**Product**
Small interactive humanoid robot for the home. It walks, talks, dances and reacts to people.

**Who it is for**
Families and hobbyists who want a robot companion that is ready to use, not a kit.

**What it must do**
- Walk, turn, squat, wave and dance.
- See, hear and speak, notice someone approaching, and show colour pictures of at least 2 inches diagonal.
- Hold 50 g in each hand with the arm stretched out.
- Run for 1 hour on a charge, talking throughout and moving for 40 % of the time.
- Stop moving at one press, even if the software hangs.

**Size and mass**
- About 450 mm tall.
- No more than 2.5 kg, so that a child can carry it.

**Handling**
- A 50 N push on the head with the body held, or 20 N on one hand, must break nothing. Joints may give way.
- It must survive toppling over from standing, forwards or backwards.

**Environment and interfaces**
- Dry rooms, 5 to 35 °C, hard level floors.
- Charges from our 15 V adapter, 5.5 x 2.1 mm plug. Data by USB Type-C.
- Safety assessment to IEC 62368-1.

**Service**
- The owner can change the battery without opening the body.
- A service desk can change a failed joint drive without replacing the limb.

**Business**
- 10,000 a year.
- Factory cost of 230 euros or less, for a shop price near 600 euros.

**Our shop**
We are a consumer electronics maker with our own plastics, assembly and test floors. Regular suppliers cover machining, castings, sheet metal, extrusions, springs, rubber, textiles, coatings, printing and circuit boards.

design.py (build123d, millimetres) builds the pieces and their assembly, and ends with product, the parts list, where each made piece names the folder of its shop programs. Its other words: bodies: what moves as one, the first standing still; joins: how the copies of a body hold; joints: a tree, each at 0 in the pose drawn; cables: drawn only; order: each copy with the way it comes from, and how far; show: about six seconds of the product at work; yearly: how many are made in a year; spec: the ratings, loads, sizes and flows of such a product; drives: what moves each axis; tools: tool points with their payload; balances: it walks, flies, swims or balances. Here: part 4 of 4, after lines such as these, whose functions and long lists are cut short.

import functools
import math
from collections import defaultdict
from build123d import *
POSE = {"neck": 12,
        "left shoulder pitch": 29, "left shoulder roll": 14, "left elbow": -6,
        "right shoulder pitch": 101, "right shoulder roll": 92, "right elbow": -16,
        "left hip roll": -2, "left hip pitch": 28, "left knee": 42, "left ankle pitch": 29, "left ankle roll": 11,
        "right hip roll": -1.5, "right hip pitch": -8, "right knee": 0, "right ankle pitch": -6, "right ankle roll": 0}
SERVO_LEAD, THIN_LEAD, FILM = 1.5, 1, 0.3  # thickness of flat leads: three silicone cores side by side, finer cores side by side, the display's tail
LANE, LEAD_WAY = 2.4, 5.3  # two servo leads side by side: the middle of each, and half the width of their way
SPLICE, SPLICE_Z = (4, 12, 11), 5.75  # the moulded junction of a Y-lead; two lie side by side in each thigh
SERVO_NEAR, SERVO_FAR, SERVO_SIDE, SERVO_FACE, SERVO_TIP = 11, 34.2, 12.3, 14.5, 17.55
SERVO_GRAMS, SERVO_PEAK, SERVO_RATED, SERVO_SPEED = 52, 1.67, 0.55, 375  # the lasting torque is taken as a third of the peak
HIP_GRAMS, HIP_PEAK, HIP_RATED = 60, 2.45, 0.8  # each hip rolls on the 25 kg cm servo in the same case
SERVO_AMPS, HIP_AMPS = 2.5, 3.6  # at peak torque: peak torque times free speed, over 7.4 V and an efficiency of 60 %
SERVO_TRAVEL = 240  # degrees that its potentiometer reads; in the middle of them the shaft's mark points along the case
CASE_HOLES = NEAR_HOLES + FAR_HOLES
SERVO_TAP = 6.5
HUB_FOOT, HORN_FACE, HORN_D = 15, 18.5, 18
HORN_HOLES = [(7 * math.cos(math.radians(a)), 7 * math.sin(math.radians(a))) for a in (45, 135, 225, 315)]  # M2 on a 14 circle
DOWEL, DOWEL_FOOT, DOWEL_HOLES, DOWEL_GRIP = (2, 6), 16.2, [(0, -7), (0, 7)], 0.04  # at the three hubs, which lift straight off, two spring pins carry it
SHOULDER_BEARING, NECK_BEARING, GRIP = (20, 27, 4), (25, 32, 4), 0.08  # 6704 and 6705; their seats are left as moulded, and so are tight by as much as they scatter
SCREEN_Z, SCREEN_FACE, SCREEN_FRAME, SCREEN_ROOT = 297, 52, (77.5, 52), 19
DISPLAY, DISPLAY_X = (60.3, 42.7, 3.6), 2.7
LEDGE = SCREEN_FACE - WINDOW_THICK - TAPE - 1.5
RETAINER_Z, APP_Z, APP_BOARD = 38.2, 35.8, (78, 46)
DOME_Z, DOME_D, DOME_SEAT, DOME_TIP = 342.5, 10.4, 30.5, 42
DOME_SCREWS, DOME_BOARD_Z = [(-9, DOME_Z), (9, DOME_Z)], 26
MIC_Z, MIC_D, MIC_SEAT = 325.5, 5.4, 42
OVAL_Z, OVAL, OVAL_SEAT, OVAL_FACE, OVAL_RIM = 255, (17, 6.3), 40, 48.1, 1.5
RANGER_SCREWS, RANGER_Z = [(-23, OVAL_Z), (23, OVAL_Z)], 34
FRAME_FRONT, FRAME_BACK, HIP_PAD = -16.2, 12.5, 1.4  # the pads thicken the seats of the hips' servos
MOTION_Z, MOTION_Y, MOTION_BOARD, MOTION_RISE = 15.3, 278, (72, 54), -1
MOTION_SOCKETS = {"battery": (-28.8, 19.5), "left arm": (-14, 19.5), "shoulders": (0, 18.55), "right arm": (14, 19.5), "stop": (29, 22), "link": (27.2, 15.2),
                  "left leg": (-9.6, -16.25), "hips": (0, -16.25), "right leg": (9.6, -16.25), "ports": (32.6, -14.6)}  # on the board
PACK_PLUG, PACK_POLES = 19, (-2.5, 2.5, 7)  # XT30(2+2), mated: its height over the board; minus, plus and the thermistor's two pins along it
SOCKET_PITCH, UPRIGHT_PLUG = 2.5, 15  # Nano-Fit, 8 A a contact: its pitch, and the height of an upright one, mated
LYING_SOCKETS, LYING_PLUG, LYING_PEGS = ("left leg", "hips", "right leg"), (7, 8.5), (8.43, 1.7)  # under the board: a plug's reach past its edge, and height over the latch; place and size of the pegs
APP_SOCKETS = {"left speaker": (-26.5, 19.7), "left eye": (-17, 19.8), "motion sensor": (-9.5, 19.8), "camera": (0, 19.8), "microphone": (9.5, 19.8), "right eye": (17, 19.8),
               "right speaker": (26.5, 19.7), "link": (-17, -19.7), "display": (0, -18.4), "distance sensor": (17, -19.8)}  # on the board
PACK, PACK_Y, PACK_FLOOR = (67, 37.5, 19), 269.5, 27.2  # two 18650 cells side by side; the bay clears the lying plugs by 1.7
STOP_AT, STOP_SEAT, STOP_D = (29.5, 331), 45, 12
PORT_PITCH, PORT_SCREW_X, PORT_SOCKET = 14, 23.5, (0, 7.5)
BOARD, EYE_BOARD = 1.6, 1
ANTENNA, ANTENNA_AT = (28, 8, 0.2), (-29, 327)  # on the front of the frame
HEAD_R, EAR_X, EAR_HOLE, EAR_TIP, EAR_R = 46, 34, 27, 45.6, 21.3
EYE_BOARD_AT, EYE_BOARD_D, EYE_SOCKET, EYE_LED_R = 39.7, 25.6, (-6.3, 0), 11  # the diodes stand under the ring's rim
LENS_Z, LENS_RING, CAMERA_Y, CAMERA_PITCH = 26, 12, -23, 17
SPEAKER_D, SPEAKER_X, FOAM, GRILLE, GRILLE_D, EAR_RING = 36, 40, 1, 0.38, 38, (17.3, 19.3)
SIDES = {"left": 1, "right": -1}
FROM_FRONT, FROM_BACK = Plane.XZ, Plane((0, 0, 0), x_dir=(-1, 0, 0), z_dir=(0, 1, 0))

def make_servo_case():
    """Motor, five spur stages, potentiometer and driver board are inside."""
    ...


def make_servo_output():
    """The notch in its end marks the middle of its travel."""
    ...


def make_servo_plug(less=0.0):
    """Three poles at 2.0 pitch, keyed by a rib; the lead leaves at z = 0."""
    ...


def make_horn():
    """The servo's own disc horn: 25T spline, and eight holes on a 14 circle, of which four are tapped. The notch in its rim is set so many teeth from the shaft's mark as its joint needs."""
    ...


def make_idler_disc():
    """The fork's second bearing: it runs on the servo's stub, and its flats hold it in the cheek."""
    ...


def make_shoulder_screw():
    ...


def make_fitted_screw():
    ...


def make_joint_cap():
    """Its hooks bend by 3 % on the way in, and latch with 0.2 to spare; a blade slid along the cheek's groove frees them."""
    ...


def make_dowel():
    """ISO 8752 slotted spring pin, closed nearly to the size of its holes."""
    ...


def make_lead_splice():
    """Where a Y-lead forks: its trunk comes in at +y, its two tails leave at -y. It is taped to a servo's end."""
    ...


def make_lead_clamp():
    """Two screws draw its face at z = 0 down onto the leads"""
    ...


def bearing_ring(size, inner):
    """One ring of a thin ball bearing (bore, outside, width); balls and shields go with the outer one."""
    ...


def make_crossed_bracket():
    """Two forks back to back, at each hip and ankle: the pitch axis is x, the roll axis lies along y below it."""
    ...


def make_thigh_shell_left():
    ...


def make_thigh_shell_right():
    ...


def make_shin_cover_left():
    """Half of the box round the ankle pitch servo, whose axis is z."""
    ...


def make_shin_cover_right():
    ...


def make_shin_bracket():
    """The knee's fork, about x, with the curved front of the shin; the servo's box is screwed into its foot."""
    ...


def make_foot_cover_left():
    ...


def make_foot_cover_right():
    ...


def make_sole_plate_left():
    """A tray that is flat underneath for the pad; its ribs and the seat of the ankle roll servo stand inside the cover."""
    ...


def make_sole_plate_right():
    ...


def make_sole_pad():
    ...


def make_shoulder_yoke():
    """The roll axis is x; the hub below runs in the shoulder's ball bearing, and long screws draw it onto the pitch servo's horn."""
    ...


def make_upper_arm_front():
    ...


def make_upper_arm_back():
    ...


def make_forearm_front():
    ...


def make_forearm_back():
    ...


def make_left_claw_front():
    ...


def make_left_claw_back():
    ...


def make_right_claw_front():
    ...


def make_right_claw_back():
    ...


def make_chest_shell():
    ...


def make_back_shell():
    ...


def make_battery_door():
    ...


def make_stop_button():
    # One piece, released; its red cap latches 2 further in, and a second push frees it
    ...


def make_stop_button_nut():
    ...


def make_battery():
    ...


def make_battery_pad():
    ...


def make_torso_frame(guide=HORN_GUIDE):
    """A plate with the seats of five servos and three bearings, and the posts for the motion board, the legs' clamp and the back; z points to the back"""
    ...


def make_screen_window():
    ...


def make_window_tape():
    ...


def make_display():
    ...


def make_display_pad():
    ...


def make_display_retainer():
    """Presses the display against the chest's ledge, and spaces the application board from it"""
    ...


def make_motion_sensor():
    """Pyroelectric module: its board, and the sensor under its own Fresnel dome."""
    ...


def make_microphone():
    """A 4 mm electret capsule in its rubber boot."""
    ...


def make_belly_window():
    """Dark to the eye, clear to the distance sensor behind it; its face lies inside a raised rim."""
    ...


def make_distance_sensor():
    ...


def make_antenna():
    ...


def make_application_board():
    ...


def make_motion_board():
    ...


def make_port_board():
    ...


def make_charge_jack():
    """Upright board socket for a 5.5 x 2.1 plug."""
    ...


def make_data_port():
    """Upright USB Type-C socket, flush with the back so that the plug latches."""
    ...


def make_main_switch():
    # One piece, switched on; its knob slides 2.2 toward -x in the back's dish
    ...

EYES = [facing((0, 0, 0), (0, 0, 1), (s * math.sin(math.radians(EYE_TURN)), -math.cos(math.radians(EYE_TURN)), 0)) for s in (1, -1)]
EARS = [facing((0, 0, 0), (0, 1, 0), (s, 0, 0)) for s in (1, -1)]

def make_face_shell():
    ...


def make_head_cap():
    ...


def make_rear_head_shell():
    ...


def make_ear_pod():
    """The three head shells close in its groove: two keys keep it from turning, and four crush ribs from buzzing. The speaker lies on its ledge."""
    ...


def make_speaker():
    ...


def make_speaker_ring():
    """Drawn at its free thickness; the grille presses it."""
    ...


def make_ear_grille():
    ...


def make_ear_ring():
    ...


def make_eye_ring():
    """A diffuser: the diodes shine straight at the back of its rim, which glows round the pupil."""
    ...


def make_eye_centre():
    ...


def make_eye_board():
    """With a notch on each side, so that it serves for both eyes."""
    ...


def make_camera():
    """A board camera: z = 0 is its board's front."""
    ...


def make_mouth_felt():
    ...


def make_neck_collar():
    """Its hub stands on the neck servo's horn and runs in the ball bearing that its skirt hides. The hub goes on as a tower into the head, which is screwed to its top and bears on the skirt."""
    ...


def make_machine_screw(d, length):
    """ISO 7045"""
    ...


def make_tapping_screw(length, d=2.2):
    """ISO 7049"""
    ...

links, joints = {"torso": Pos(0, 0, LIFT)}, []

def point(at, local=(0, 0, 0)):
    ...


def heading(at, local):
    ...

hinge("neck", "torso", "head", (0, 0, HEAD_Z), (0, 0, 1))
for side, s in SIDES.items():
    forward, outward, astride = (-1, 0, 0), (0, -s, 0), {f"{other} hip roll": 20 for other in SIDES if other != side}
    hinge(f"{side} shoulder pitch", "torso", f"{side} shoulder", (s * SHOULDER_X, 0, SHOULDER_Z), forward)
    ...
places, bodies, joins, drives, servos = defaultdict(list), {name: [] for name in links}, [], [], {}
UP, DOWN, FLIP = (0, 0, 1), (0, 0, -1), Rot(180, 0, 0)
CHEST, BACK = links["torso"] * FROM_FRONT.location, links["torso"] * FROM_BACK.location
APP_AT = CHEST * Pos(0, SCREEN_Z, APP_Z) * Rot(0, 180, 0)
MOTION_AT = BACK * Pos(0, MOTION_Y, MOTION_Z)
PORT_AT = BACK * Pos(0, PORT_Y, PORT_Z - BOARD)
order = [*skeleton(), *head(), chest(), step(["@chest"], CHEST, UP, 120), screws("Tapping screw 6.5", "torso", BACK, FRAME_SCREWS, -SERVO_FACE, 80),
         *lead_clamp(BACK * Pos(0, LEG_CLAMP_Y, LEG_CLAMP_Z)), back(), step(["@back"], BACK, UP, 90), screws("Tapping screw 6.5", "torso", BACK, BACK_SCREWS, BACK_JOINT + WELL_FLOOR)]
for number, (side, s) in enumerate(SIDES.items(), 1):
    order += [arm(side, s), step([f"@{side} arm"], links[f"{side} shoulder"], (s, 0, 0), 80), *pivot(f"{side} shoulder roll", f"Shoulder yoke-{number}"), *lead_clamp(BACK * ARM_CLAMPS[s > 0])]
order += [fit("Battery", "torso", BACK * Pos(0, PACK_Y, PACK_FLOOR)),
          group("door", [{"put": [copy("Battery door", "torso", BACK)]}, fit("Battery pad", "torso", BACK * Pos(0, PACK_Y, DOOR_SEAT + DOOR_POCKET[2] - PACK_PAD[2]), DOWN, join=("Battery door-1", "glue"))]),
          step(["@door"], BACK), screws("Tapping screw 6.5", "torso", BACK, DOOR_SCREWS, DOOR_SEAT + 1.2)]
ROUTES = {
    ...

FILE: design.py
    "camera": {"torso": [(-0.6, -29.2, 324.2), (-1.7, -23.7, 320.5), (-2, -26, 305), (-5.1, -25, 287.7), (-0.3, -23, 283.3), (4.9, -21.9, 287.9), (1.5, -20, 308), (0, -20, 330), (0, -18, 339.5)],
               "head": [(0, -11, -61), (0, -4.5, -56), (0, -3, -42), (0, 1, -16), (0, 7, 2), (0, 2, 21)]},
    "eye": {"torso": [(16.6, -29, 324.1), (16.2, -23.4, 320.1), (15.5, -24, 301.1), (10.1, -23, 293.8), (4, -22.5, 299.6), (4.5, -21, 328.1), (2.5, -18.6, 338.5)],
            "head": [(2, -11.7, -60.5), (1.4, -5.9, -55.7), (3.1, -5, -42.1), (4, 1, -17), (10, -4, -7), (15.9, -21.3, -4.8)]},
    "speaker": {"torso": [(25.6, -27, 323.5), (24.9, -21.5, 318), (26, -21.5, 300.8), (21.5, -19.5, 293.9), (15, -19, 298.7), (12, -19, 325), (6, -18.2, 339.5)],
                "head": [(2.8, -11.8, -59.6), (2.6, -7.2, -56.5), (2.5, -7.1, -42), (3, -4, -16), (11, -1, -4), (23, 0, -10)]},
}
UNHANDED = ("left shoulder loop", "right shoulder loop", "arm trunk")  # both arms are the same pieces
BACKWARD = (0, 1, 0)
PACK_WIRE = 2.4  # a single core of 1.3 mm2


def plug(joint):
    """An end of a lead: its link, a place, a point there and the way that the lead leaves it."""
    return servos[joint]["case on"], servos[joint]["socket"], (0, 0, 0), UP


def on_splice(joint, number, tail=0):
    """Its trunk, or the tail on one side."""
    way = -1 if tail else 1
    return servos[joint]["case on"], servos[joint]["splices"][number], (SPLICE[0] / 2, way * SPLICE[1] / 2, tail * LANE), (0, way, 0)


def on_motion(name, high=UPRIGHT_PLUG, aside=0):
    """Where a lead starts: upright sockets stand along the board's top edge, lying ones under its foot and at its side."""
    x, y = MOTION_SOCKETS[name]
    if name in LYING_SOCKETS:
        return "torso", MOTION_AT, (x + aside, MOTION_RISE - MOTION_BOARD[1] / 2 - 1.5, -3.2), (0, -1, 0)
    if name == "ports":
        return "torso", MOTION_AT, (MOTION_BOARD[0] / 2 + 1.5, y, BOARD + 2.2), (1, 0, 0)
    return "torso", MOTION_AT, (x + aside, y, BOARD + high), UP


def on_pack(x, y):
    return in_torso((x, PACK_FLOOR + y, PACK_Y + PACK[1] / 2 - 0.9), UP)


def on_app(name):
    x, y = APP_SOCKETS[name]
    return "torso", APP_AT, (x, math.copysign(APP_BOARD[1] / 2 - 0.5, y), BOARD + 1.3), (0, math.copysign(1, y), 0)


def in_torso(at, way):
    return "torso", links["torso"], at, way


def in_head(at, local):
    return "head", links["head"] * at, local, DOWN


def lead(d, start, finish, *routes, side=None, hand=1):
    """routes: its ways, one after another; hand: -1 mirrors them."""
    first, last = ((body, Vector(point(at, local)), Vector(heading(at, way))) for body, at, local, way in (start, finish))
    runs = [(link if link in links else f"{side} {link}", 1 if route in UNHANDED else hand, points) for route in routes for link, points in ROUTES[route].items()]
    stops = [first[:2], *((body, Vector(point(links[body], (s * x, y, z)))) for body, s, points in runs for x, y, z in points), last[:2]]
    ways = [first[2], *((b[1] - a[1]) / (b[1] - a[1]).length**2 + (c[1] - b[1]) / (c[1] - b[1]).length**2 for a, b, c in zip(stops, stops[1:], stops[2:])), -last[2]]
    return {"d": d, "finish": "black rubber", "through": [[body, [round(v, 2) for v in at], [round(v, 3) for v in way.normalized()]] for (body, at), way in zip(stops, ways)]}


def side_leads(side, s):
    """The leads of one leg and one arm, an eye and a speaker. Three Y-leads feed six of the servos; every servo's plug carries that servo alone."""
    thigh, upper, eye, ear, pair = f"{side} hip pitch", f"{side} shoulder roll", EYES[s < 0], EARS[s < 0], {"side": side, "hand": s}
    return [
        lead(SERVO_LEAD, on_motion("hips", aside=-1.7 * s), plug(f"{side} hip roll"), "hip roll", **pair),
        lead(SERVO_LEAD, on_motion(f"{side} leg", aside=-1.7 * s), on_splice(thigh, 0), "thigh clamp", f"{side} thigh trunk", **pair),
        lead(SERVO_LEAD, on_splice(thigh, 0, -s), plug(thigh), "hip pitch", **pair),
        lead(SERVO_LEAD, on_splice(thigh, 0, s), plug(f"{side} knee"), "knee", **pair),
        lead(SERVO_LEAD, on_motion(f"{side} leg", aside=1.7 * s), on_splice(thigh, 1), "ankle clamp", f"{side} ankle trunk", **pair),
        lead(SERVO_LEAD, on_splice(thigh, 1, s), plug(f"{side} ankle pitch"), f"{side} ankle pitch", **pair),
        lead(SERVO_LEAD, on_splice(thigh, 1, -s), plug(f"{side} ankle roll"), f"{side} ankle roll", **pair),
        lead(SERVO_LEAD, on_motion("shoulders", aside=-2 * SOCKET_PITCH * s), plug(f"{side} shoulder pitch"), f"{side} shoulder pitch"),
        lead(SERVO_LEAD, on_motion(f"{side} arm"), on_splice(upper, 0), "arm clamp", f"{side} shoulder loop", "arm trunk", **pair),
        lead(SERVO_LEAD, on_splice(upper, 0, 1), plug(upper), "shoulder roll", side=side),
        lead(SERVO_LEAD, on_splice(upper, 0, -1), plug(f"{side} elbow"), "elbow", side=side),
        lead(THIN_LEAD, on_app(f"{side} eye"), in_head(eye, (*EYE_SOCKET, EYE_BOARD_AT - EYE_BOARD - 4)), "eye", **pair),
        lead(THIN_LEAD, on_app(f"{side} speaker"), in_head(ear, (0, -s * 11, SPEAKER_X - 1.9)), "speaker", **pair)]


# Supply rails
#   VBAT    7.4 V (8.4 charged), 30 A at peak: the 35 A pack, through its XT30(2+2) (15 A lasting, 30 A peak) and the 30 A fuse on the motion board.
#           The pack's thermistor is on the same plug. The port board charges with 1 A from a 15 V adapter, only from 1 to 37 C, and not if the thermistor is open
#   VSERVO  VBAT behind a shunt and two cut-off transistors in series. The stop button breaks the drive of both, a contact each; the main switch opens one,
#           the controller the other: on a fall, a stop command, over 25 A for 20 ms, or over 15 A for 2 s. Dancing takes 5 A. All 17 servos stalled at once
#           would take 44.7 A at 7.4 V, and take 30 to 34 A as the pack sags, for those 20 ms
#   VLOGIC  VBAT behind a 2 A fuse: the step-down converter, and the lead to the port board
#   +5V     2 A, step-down converter on the motion board, enabled by the main switch: application board, amplifiers, eyes; by three 1 A contacts each way
#   +3V3    0.6 A on the motion board (controller, inertial sensor); 1 A on the application board (processor, display, camera, sensors),
#           and a quiet one of its own for the microphone
# Each servo has its own H-bridge, potentiometer and bus address, and draws 0.85 A at rated torque and 2.5 A at peak (hip roll: 1.2 and 3.6), by its own 4 A plug. There are no brakes.
# Eleven leads leave VSERVO, each by its own fuse, and each core by its own 8 A Nano-Fit contact. A Y-lead has a trunk of 0.5 mm2, all others are 0.34 mm2:
#   left leg, right leg   J5, J6    two Y-leads each, 5 A at peak, fuse 5 A: one to hip pitch and knee, one to ankle pitch and ankle roll
#   left arm, right arm   J2, J3    a Y-lead each, 5 A, fuse 5 A: to shoulder roll and elbow
#   hips                  J9        a lead to each hip roll, 3.6 A, fuse 4 A
#   shoulders             J4        a lead to each shoulder pitch and one to the neck, 2.5 A, fuse 4 A
#   stop button           motion board J10
#   main switch, USB, the charger's state: port board, by the port lead to motion board J8; USB and the serial link go on by the link lead to application board J1
#   display J2, distance sensor J3, camera J4, motion sensor J5, microphone J6, eyes J7 and J8, speakers J9 and J10, antenna: application board, a lead each
cables = [
    *(cable for side, s in SIDES.items() for cable in side_leads(side, s)),
    lead(SERVO_LEAD, on_motion("shoulders"), plug("neck"), "neck"),
    *(lead(PACK_WIRE, on_pack(x, 13.5), on_motion("battery", PACK_PLUG, aside), pole) for x, aside, pole in zip((-23, -18), PACK_POLES, ("minus", "plus"))),
    lead(THIN_LEAD, on_pack(-13, 9.5), on_motion("battery", PACK_PLUG, PACK_POLES[2]), "thermistor"),
    lead(THIN_LEAD, ("torso", BACK * Pos(*STOP_AT, STOP_SEAT), (0, 0, -18), DOWN), on_motion("stop", 7), "stop"),
    lead(THIN_LEAD, on_motion("ports"), ("torso", PORT_AT, (*PORT_SOCKET, -5.5), DOWN), "ports"),
    lead(SERVO_LEAD, on_motion("link", 7), on_app("link"), "link"),
    lead(FILM, on_app("display"), in_torso((0, DISPLAY[2] - LEDGE, SCREEN_Z), BACKWARD), "display"),
    lead(THIN_LEAD, on_app("distance sensor"), in_torso((-15, -RANGER_Z - 3, OVAL_Z + 4.5), UP)),
    lead(THIN_LEAD, on_app("microphone"), in_torso((0, 3.4 - MIC_SEAT, MIC_Z), BACKWARD), "microphone"),
    lead(THIN_LEAD, on_app("motion sensor"), in_torso((3, -DOME_BOARD_Z - 1.5, DOME_Z - 4), DOWN)),
    lead(THIN_LEAD, ("torso", APP_AT, (6.5, 6.5, BOARD + 3.2), (0.7, 0.7, 0.15)), in_torso((ANTENNA_AT[0], FRAME_FRONT - 0.7, ANTENNA_AT[1] - 3), DOWN), "antenna"),
    lead(THIN_LEAD, on_app("camera"), in_head(FROM_FRONT.location, (0, LENS_Z, -CAMERA_Y - 1)), "camera"),
]


def copies(piece, shape):
    return [at * shape for at in places[piece]]


if __name__ == "__main__":
    assembly = Compound(children=[
        *copies("Face shell", make_face_shell()),  # Face shell
        *copies("Head cap", make_head_cap()),  # Head cap
        *copies("Rear head shell", make_rear_head_shell()),  # Rear head shell
        *copies("Ear pod", make_ear_pod()),  # Ear pod
        *copies("Ear ring", make_ear_ring()),  # Ear ring
        *copies("Ear grille", make_ear_grille()),  # Ear grille
        *copies("Speaker ring", make_speaker_ring()),  # Speaker ring
        *copies("Eye ring", make_eye_ring()),  # Eye ring
        *copies("Eye centre", make_eye_centre()),  # Eye centre
        *copies("Eye board", make_eye_board()),  # Eye board
        *copies("Mouth felt", make_mouth_felt()),  # Mouth felt
        *copies("Neck collar", make_neck_collar()),  # Neck collar
        *copies("Chest shell", make_chest_shell()),  # Chest shell
        *copies("Back shell", make_back_shell()),  # Back shell
        *copies("Battery door", make_battery_door()),  # Battery door
        *copies("Battery pad", make_battery_pad()),  # Battery pad
        *copies("Torso frame", make_torso_frame()),  # Torso frame
        *copies("Screen window", make_screen_window()),  # Screen window
        *copies("Window tape", make_window_tape()),  # Window tape
        *copies("Display pad", make_display_pad()),  # Display pad
        *copies("Display retainer", make_display_retainer()),  # Display retainer
        *copies("Belly window", make_belly_window()),  # Belly window
        *copies("Application board", make_application_board()),  # Application board
        *copies("Motion board", make_motion_board()),  # Motion board
        *copies("Port board", make_port_board()),  # Port board
        *copies("Shoulder yoke", make_shoulder_yoke()),  # Shoulder yoke
        *copies("Joint cap", make_joint_cap()),  # Joint cap
        *copies("Upper arm front", make_upper_arm_front()),  # Upper arm front
        *copies("Upper arm back", make_upper_arm_back()),  # Upper arm back
        *copies("Forearm front", make_forearm_front()),  # Forearm front
        *copies("Forearm back", make_forearm_back()),  # Forearm back
        *copies("Left claw front", make_left_claw_front()),  # Left claw front
        *copies("Left claw back", make_left_claw_back()),  # Left claw back
        *copies("Right claw front", make_right_claw_front()),  # Right claw front
        *copies("Right claw back", make_right_claw_back()),  # Right claw back
        *copies("Crossed bracket", make_crossed_bracket()),  # Crossed bracket
        *copies("Thigh shell left", make_thigh_shell_left()),  # Thigh shell left
        *copies("Thigh shell right", make_thigh_shell_right()),  # Thigh shell right
        *copies("Shin bracket", make_shin_bracket()),  # Shin bracket
        *copies("Shin cover left", make_shin_cover_left()),  # Shin cover left
        *copies("Shin cover right", make_shin_cover_right()),  # Shin cover right
        *copies("Foot cover left", make_foot_cover_left()),  # Foot cover left
        *copies("Foot cover right", make_foot_cover_right()),  # Foot cover right
        *copies("Sole plate left", make_sole_plate_left()),  # Sole plate left
        *copies("Sole plate right", make_sole_plate_right()),  # Sole plate right
        *copies("Sole pad", make_sole_pad()),  # Sole pad
        *copies("Horn", make_horn()),  # Horn
        *copies("Idler disc", make_idler_disc()),  # Idler disc
        *copies("Lead clamp", make_lead_clamp()),  # Lead clamp
        *copies("Servo case", make_servo_case()),  # Servo case
        *copies("Servo output", make_servo_output()),  # Servo output
        *copies("Hip servo case", make_servo_case()),  # Hip servo case
        *copies("Hip servo output", make_servo_output()),  # Hip servo output
        *copies("Shoulder bearing outer ring", bearing_ring(SHOULDER_BEARING, inner=False)),  # Shoulder bearing outer ring
        *copies("Shoulder bearing inner ring", bearing_ring(SHOULDER_BEARING, inner=True)),  # Shoulder bearing inner ring
        *copies("Neck bearing outer ring", bearing_ring(NECK_BEARING, inner=False)),  # Neck bearing outer ring
        *copies("Neck bearing inner ring", bearing_ring(NECK_BEARING, inner=True)),  # Neck bearing inner ring
        *copies("Servo plug", make_servo_plug()),  # Servo plug
        *copies("Lead splice", make_lead_splice()),  # Lead splice
        *copies("Display", make_display()),  # Display
        *copies("Camera", make_camera()),  # Camera

        *copies("Speaker", make_speaker()),  # Speaker
        *copies("Microphone", make_microphone()),  # Microphone
        *copies("Motion sensor", make_motion_sensor()),  # Motion sensor
        *copies("Distance sensor", make_distance_sensor()),  # Distance sensor
        *copies("Antenna", make_antenna()),  # Antenna
        *copies("Battery", make_battery()),  # Battery
        *copies("Stop button", make_stop_button()),  # Stop button
        *copies("Stop button nut", make_stop_button_nut()),  # Stop button nut
        *copies("Main switch", make_main_switch()),  # Main switch
        *copies("Data port", make_data_port()),  # Data port
        *copies("Charge jack", make_charge_jack()),  # Charge jack
        *copies("Dowel", make_dowel()),  # Dowel
        *copies("Shoulder screw", make_shoulder_screw()),  # Shoulder screw
        *copies("Fitted screw", make_fitted_screw()),  # Fitted screw
        *copies("Screw M2x5", make_machine_screw(2, 5)),  # Screw M2x5
        *copies("Screw M2x6", make_machine_screw(2, 6)),  # Screw M2x6
        *copies("Screw M2x8", make_machine_screw(2, 8)),  # Screw M2x8
        *copies("Screw M2x16", make_machine_screw(2, 16)),  # Screw M2x16
        *copies("Screw M3x6", make_machine_screw(3, 6)),  # Screw M3x6
        *copies("Tapping screw 6.5", make_tapping_screw(6.5)),  # Tapping screw 6.5
        *copies("Tapping screw 9.5", make_tapping_screw(9.5)),  # Tapping screw 9.5
        *copies("Tapping screw 13", make_tapping_screw(13)),  # Tapping screw 13
        *copies("Tapping screw 32", make_tapping_screw(32, 2.9)),  # Tapping screw 32
    ])

WHITE, BLACK = "#f4f4f8 plastic", "#101012 plastic"
MADE = {
    "Face shell": ("ABS", WHITE), "Head cap": ("PC", BLACK), "Rear head shell": ("ABS", WHITE), "Ear pod": ("ABS", WHITE), "Ear ring": ("ABS", "chrome"),
    "Ear grille": ("steel DC01", "#9a9498 paint"), "Speaker ring": ("foam", "black foam"), "Eye ring": ("PC", "#dcdce8 plastic"),
    "Eye centre": ("PC", BLACK), "Eye board": ("FR4", "green plastic"), "Mouth felt": ("felt", "black felt"), "Neck collar": ("ABS", WHITE),
    "Chest shell": ("ABS", WHITE), "Back shell": ("ABS", WHITE), "Battery door": ("ABS", WHITE), "Battery pad": ("foam", "black foam"),
    "Torso frame": ("PA6-GF30", BLACK), "Screen window": ("acrylic", "clear"), "Window tape": ("PET", BLACK),
    "Display pad": ("foam", "black foam"), "Display retainer": ("ABS", BLACK), "Belly window": ("PC", BLACK), "Application board": ("FR4", "green plastic"),
    "Motion board": ("FR4", "green plastic"), "Port board": ("FR4", "green plastic"), "Shoulder yoke": ("PC-ABS", BLACK), "Joint cap": ("PC", BLACK),
    "Upper arm front": ("ABS", WHITE), "Upper arm back": ("ABS", WHITE), "Forearm front": ("ABS", WHITE), "Forearm back": ("ABS", WHITE),
    "Left claw front": ("ABS", WHITE), "Left claw back": ("ABS", WHITE), "Right claw front": ("ABS", WHITE), "Right claw back": ("ABS", WHITE),
    "Crossed bracket": ("PA6-GF30", BLACK), "Thigh shell left": ("ABS", WHITE), "Thigh shell right": ("ABS", WHITE), "Shin bracket": ("PC-ABS", BLACK),
    "Shin cover left": ("PC-ABS", BLACK), "Shin cover right": ("PC-ABS", BLACK), "Foot cover left": ("ABS", WHITE), "Foot cover right": ("ABS", WHITE),
    "Sole plate left": ("ABS", BLACK), "Sole plate right": ("ABS", BLACK), "Sole pad": ("rubber", "black rubber"),
    "Idler disc": ("acetal (POM)", BLACK), "Lead clamp": ("ABS", WHITE),
}
SERVO_KINDS = {"Servo": (SERVO_PEAK, SERVO_AMPS, SERVO_GRAMS), "Hip servo": (HIP_PEAK, HIP_AMPS, HIP_GRAMS)}
BEARINGS = {"Shoulder bearing": ("6704-ZZ 20 x 27 x 4", 5.6), "Neck bearing": ("6705-ZZ 25 x 32 x 4", 7)}


def thread(d, pitch, x, y, z0, z1, male=False):
    return {"male": male, "d": d, "pitch": pitch, "from": [x, y, z0], "to": [x, y, z1]}


def servo_pieces(kind, peak, amps, grams):
    name = f"serial bus servo 7.4 V {peak} N m {amps} A, 45.2 x 24.6 x 35.1, {SERVO_TRAVEL} degrees, metal gears, with idler stub and two 4 A sockets"
    tapped = [thread(2.5, 0.45, 0, 0, -SERVO_TIP, 6 - SERVO_TIP), *(thread(2, 0.4, x, y, s * SERVO_FACE, s * (SERVO_FACE - SERVO_TAP)) for x, y in CASE_HOLES for s in (-1, 1))]
    return {f"{kind} case": {"bought": name, "finish": BLACK, "material": "PA6-GF30", "grams": grams - 2, "threads": tapped},
            f"{kind} output": {"bought": name, "finish": "brass", "material": "brass C360", "grams": 2, "threads": [thread(3, 0.5, 0, 0, SERVO_TIP, SERVO_TIP - SERVO_TAP)]}}


def at_angles(angles, seconds):
    return {"move": {name: angles[key] - POSE[name] for name in POSE for key in (name.split(" ", 1)[-1], name) if key in angles}, "seconds": seconds}


READY = {"neck": 0, "shoulder pitch": 0, "shoulder roll": 12, "elbow": -10, "hip roll": 0, "hip pitch": 10, "knee": 20, "ankle pitch": 10, "ankle roll": 0}


def stride(stands, swings):
    """Its weight over one foot, the other leg lifted, and the arms swung against the legs."""
    return {**READY, "neck": 20 * SIDES[swings], f"{stands} shoulder roll": 70, f"{swings} shoulder roll": 16,
            f"{stands} hip roll": -9, f"{stands} ankle roll": 9, f"{swings} hip roll": 11, f"{swings} ankle roll": -11,
            f"{swings} hip pitch": 50, f"{swings} knee": 70, f"{swings} ankle pitch": 20, f"{stands} shoulder pitch": 55, f"{swings} shoulder pitch": -40}


product = {
    "name": "Small interactive humanoid robot",
    "yearly": 10000,
    "pieces": {
        **{name: {"folder": name.lower().replace(" ", "_"), "material": material, "finish": finish} for name, (material, finish) in MADE.items()},
        **{piece: words for kind, rating in SERVO_KINDS.items() for piece, words in servo_pieces(kind, *rating).items()},
        "Horn": {"bought": "servo disc horn 25T, 18 across, 4 x M2 and 4 x 2.0 on a 14 circle", "finish": "aluminium", "material": "aluminium 6061-T6", "grams": 2,
                 "threads": [thread(2, 0.4, x, y, HORN_FACE, HUB_FOOT) for x, y in HORN_HOLES]},
        **{f"{name} {ring} ring": {"bought": f"ball bearing {size}", "finish": "steel", "material": "bearing steel 100Cr6", "grams": round(share * grams, 1)}
           for name, (size, grams) in BEARINGS.items() for ring, share in (("outer", 0.65), ("inner", 0.35))},
        "Servo plug": {"bought": "keyed plug, 3 poles at 2.0 pitch, 4 A a contact, on a servo lead", "finish": WHITE, "material": "PA6", "grams": 0.3},
        "Lead splice": {"bought": "moulded junction of a servo Y-lead, silicone, trunk 3 x 0.5 mm2, two tails 3 x 0.34 mm2", "finish": BLACK, "material": "PVC", "grams": 0.8},
        "Display": {"bought": "2.4 inch colour display 320 x 240, 3.3 V 0.3 W", "finish": "#2a22a8 plastic", "material": "glass", "grams": 14},
        "Camera": {"bought": "board camera 2 megapixel, 3.3 V 0.2 W", "finish": "#26262c plastic", "material": "PC", "grams": 2},
        "Speaker": {"bought": "loudspeaker 36 mm, 8 ohm 2 W", "finish": "#404044 plastic", "material": "ABS", "grams": 9},
        "Microphone": {"bought": "electret microphone 4 mm in a rubber boot, 3.3 V", "finish": "black rubber", "material": "rubber", "grams": 0.3},
        "Motion sensor": {"bought": "pyroelectric motion sensor module with 10 mm dome, 3.3 V", "finish": "#c8c8d2 plastic", "material": "HDPE", "grams": 1.5},
        "Distance sensor": {"bought": "infrared distance sensor 3.3 V 0.1 W", "finish": BLACK, "material": "ABS", "grams": 3},
        "Antenna": {"bought": "adhesive film antenna 2.4 GHz, with coaxial lead", "finish": BLACK, "material": "PET", "grams": 0.5},
        "Battery": {"bought": "lithium-ion pack 2S 18650, 7.4 V 3000 mAh 35 A, with protection and balancing board, and a 10 k thermistor on the signal pins of its XT30(2+2) plug", "finish": "#2060c0 plastic", "material": "PVC", "grams": 102},
        "Stop button": {"bought": "latching stop button 12 mm, two break contacts, 30 V 0.5 A", "finish": "#c0281e plastic", "material": "PA6", "grams": 4, "threads": [thread(STOP_D, 0.75, 0, 0, 0, -9, male=True)]},
        "Stop button nut": {"bought": "panel nut M12 x 0.75, 14 across flats", "finish": "nickel", "material": "brass C360", "grams": 1, "threads": [thread(STOP_D, 0.75, 0, 0, 0, 2)]},
        "Main switch": {"bought": "slide switch 30 V 0.3 A, upright", "finish": BLACK, "material": "PA6", "grams": 0.6},
        "Data port": {"bought": "USB Type-C socket, upright", "finish": "stainless steel", "material": "stainless steel 304", "grams": 1},
        "Charge jack": {"bought": "charge socket 5.5 x 2.1, 24 V 2 A, upright", "finish": BLACK, "material": "PA6", "grams": 1.5},
        "Shoulder screw": {"bought": "DIN 923 shoulder screw M2.5x1.6", "finish": "zinc steel", "material": "mild steel S235", "grams": 0.5, "threads": [thread(2.5, 0.45, 0, 0, 0, -3.8, male=True)]},
        "Fitted screw": {"bought": "DIN 923 shoulder screw M2x2.5", "finish": "zinc steel", "material": "mild steel S235", "grams": 0.3, "threads": [thread(2, 0.4, 0, 0, 0, -3.1, male=True)]},
        "Dowel": {"bought": f"slotted spring pin {DOWEL[0]} x {DOWEL[1]}, ISO 8752", "finish": "steel", "material": "spring steel", "grams": 0.1},
        # Both kinds of shoulder screw and these five sizes are bought with a thread-locking patch, which their names leave out
        **{f"Screw {size}": {"bought": f"ISO7045 {size}"} for size in ("M2x5", "M2x6", "M2x8", "M2x16", "M3x6")},
        **{f"Tapping screw {length}": {"bought": f"TAPPING 2.2x{length}"} for length in (6.5, 9.5, 13)},
        "Tapping screw 32": {"bought": "TAPPING 2.9x32"},
    },
    "bodies": bodies,
    "joins": joins,
    "joints": joints,
    "drives": drives,  # on one leg, that hip's roll servo holds 0.66 N m in a stride and 0.72 with the arms down, under its lasting 0.8; a leg held right out asks 1.0, for seconds only
    "tools": [{"on": f"{side.title()} claw front-1", "at": point(links[f"{side} forearm"], (-4.5 * s, 0, -78)), "payload_kg": 0.05} for side, s in SIDES.items()],
    "balances": True,
    "cables": cables,
    "order": order,
    "show": [
        at_angles({**READY, "neck": -35, "right shoulder roll": 120, "right elbow": 0}, 1),  # greets
        at_angles({"right elbow": 70}, 0.35),
        at_angles({"right elbow": 0}, 0.35),
        at_angles({"neck": 35, "shoulder pitch": 85, "shoulder roll": 8, "elbow": -35, "hip pitch": 42, "knee": 84, "ankle pitch": 42}, 1.1),  # squats
        at_angles(stride("left", "right"), 1.1),
        at_angles(stride("right", "left"), 1.1),
        at_angles({**READY, "shoulder roll": 100, "elbow": 55}, 1),  # cheers
    ],
    "spec": {
        "grams": 2100,
        "volts": 7.4,
        "run_hours": 1,  # talking, and moving for 40 % of the time: 2.7 A; dancing without a pause takes 5 A
        # Each servo's peak torque; a push on the head with the torso held (standing, it tips at 3 N and its hips give way at 16);
        # the robot's weight sideways on one claw (the shoulder's servo gives way at 11 N).
        # In a topple the chest lands 1.5 before the face, or the back 2.6 before the head; a blow of 150 N at the eyes puts 10 MPa into the collar's tower and 30 into its hub
        "loads": [
            *({"joint": drive["joint"], "newton_metres": drive["peak"]} for drive in drives if not drive["joint"].startswith("right")),
            {"on": "Head cap-1", "newtons": 50, "way": [0, 1, 0], "at": point(links["head"], (0, -HEAD_R, 0))},
            {"on": "Left claw front-1", "newtons": 20, "way": heading(links["left forearm"], (0, 1, 0)), "at": point(links["left forearm"], (10, -14, -85))},
        ],
    },
}
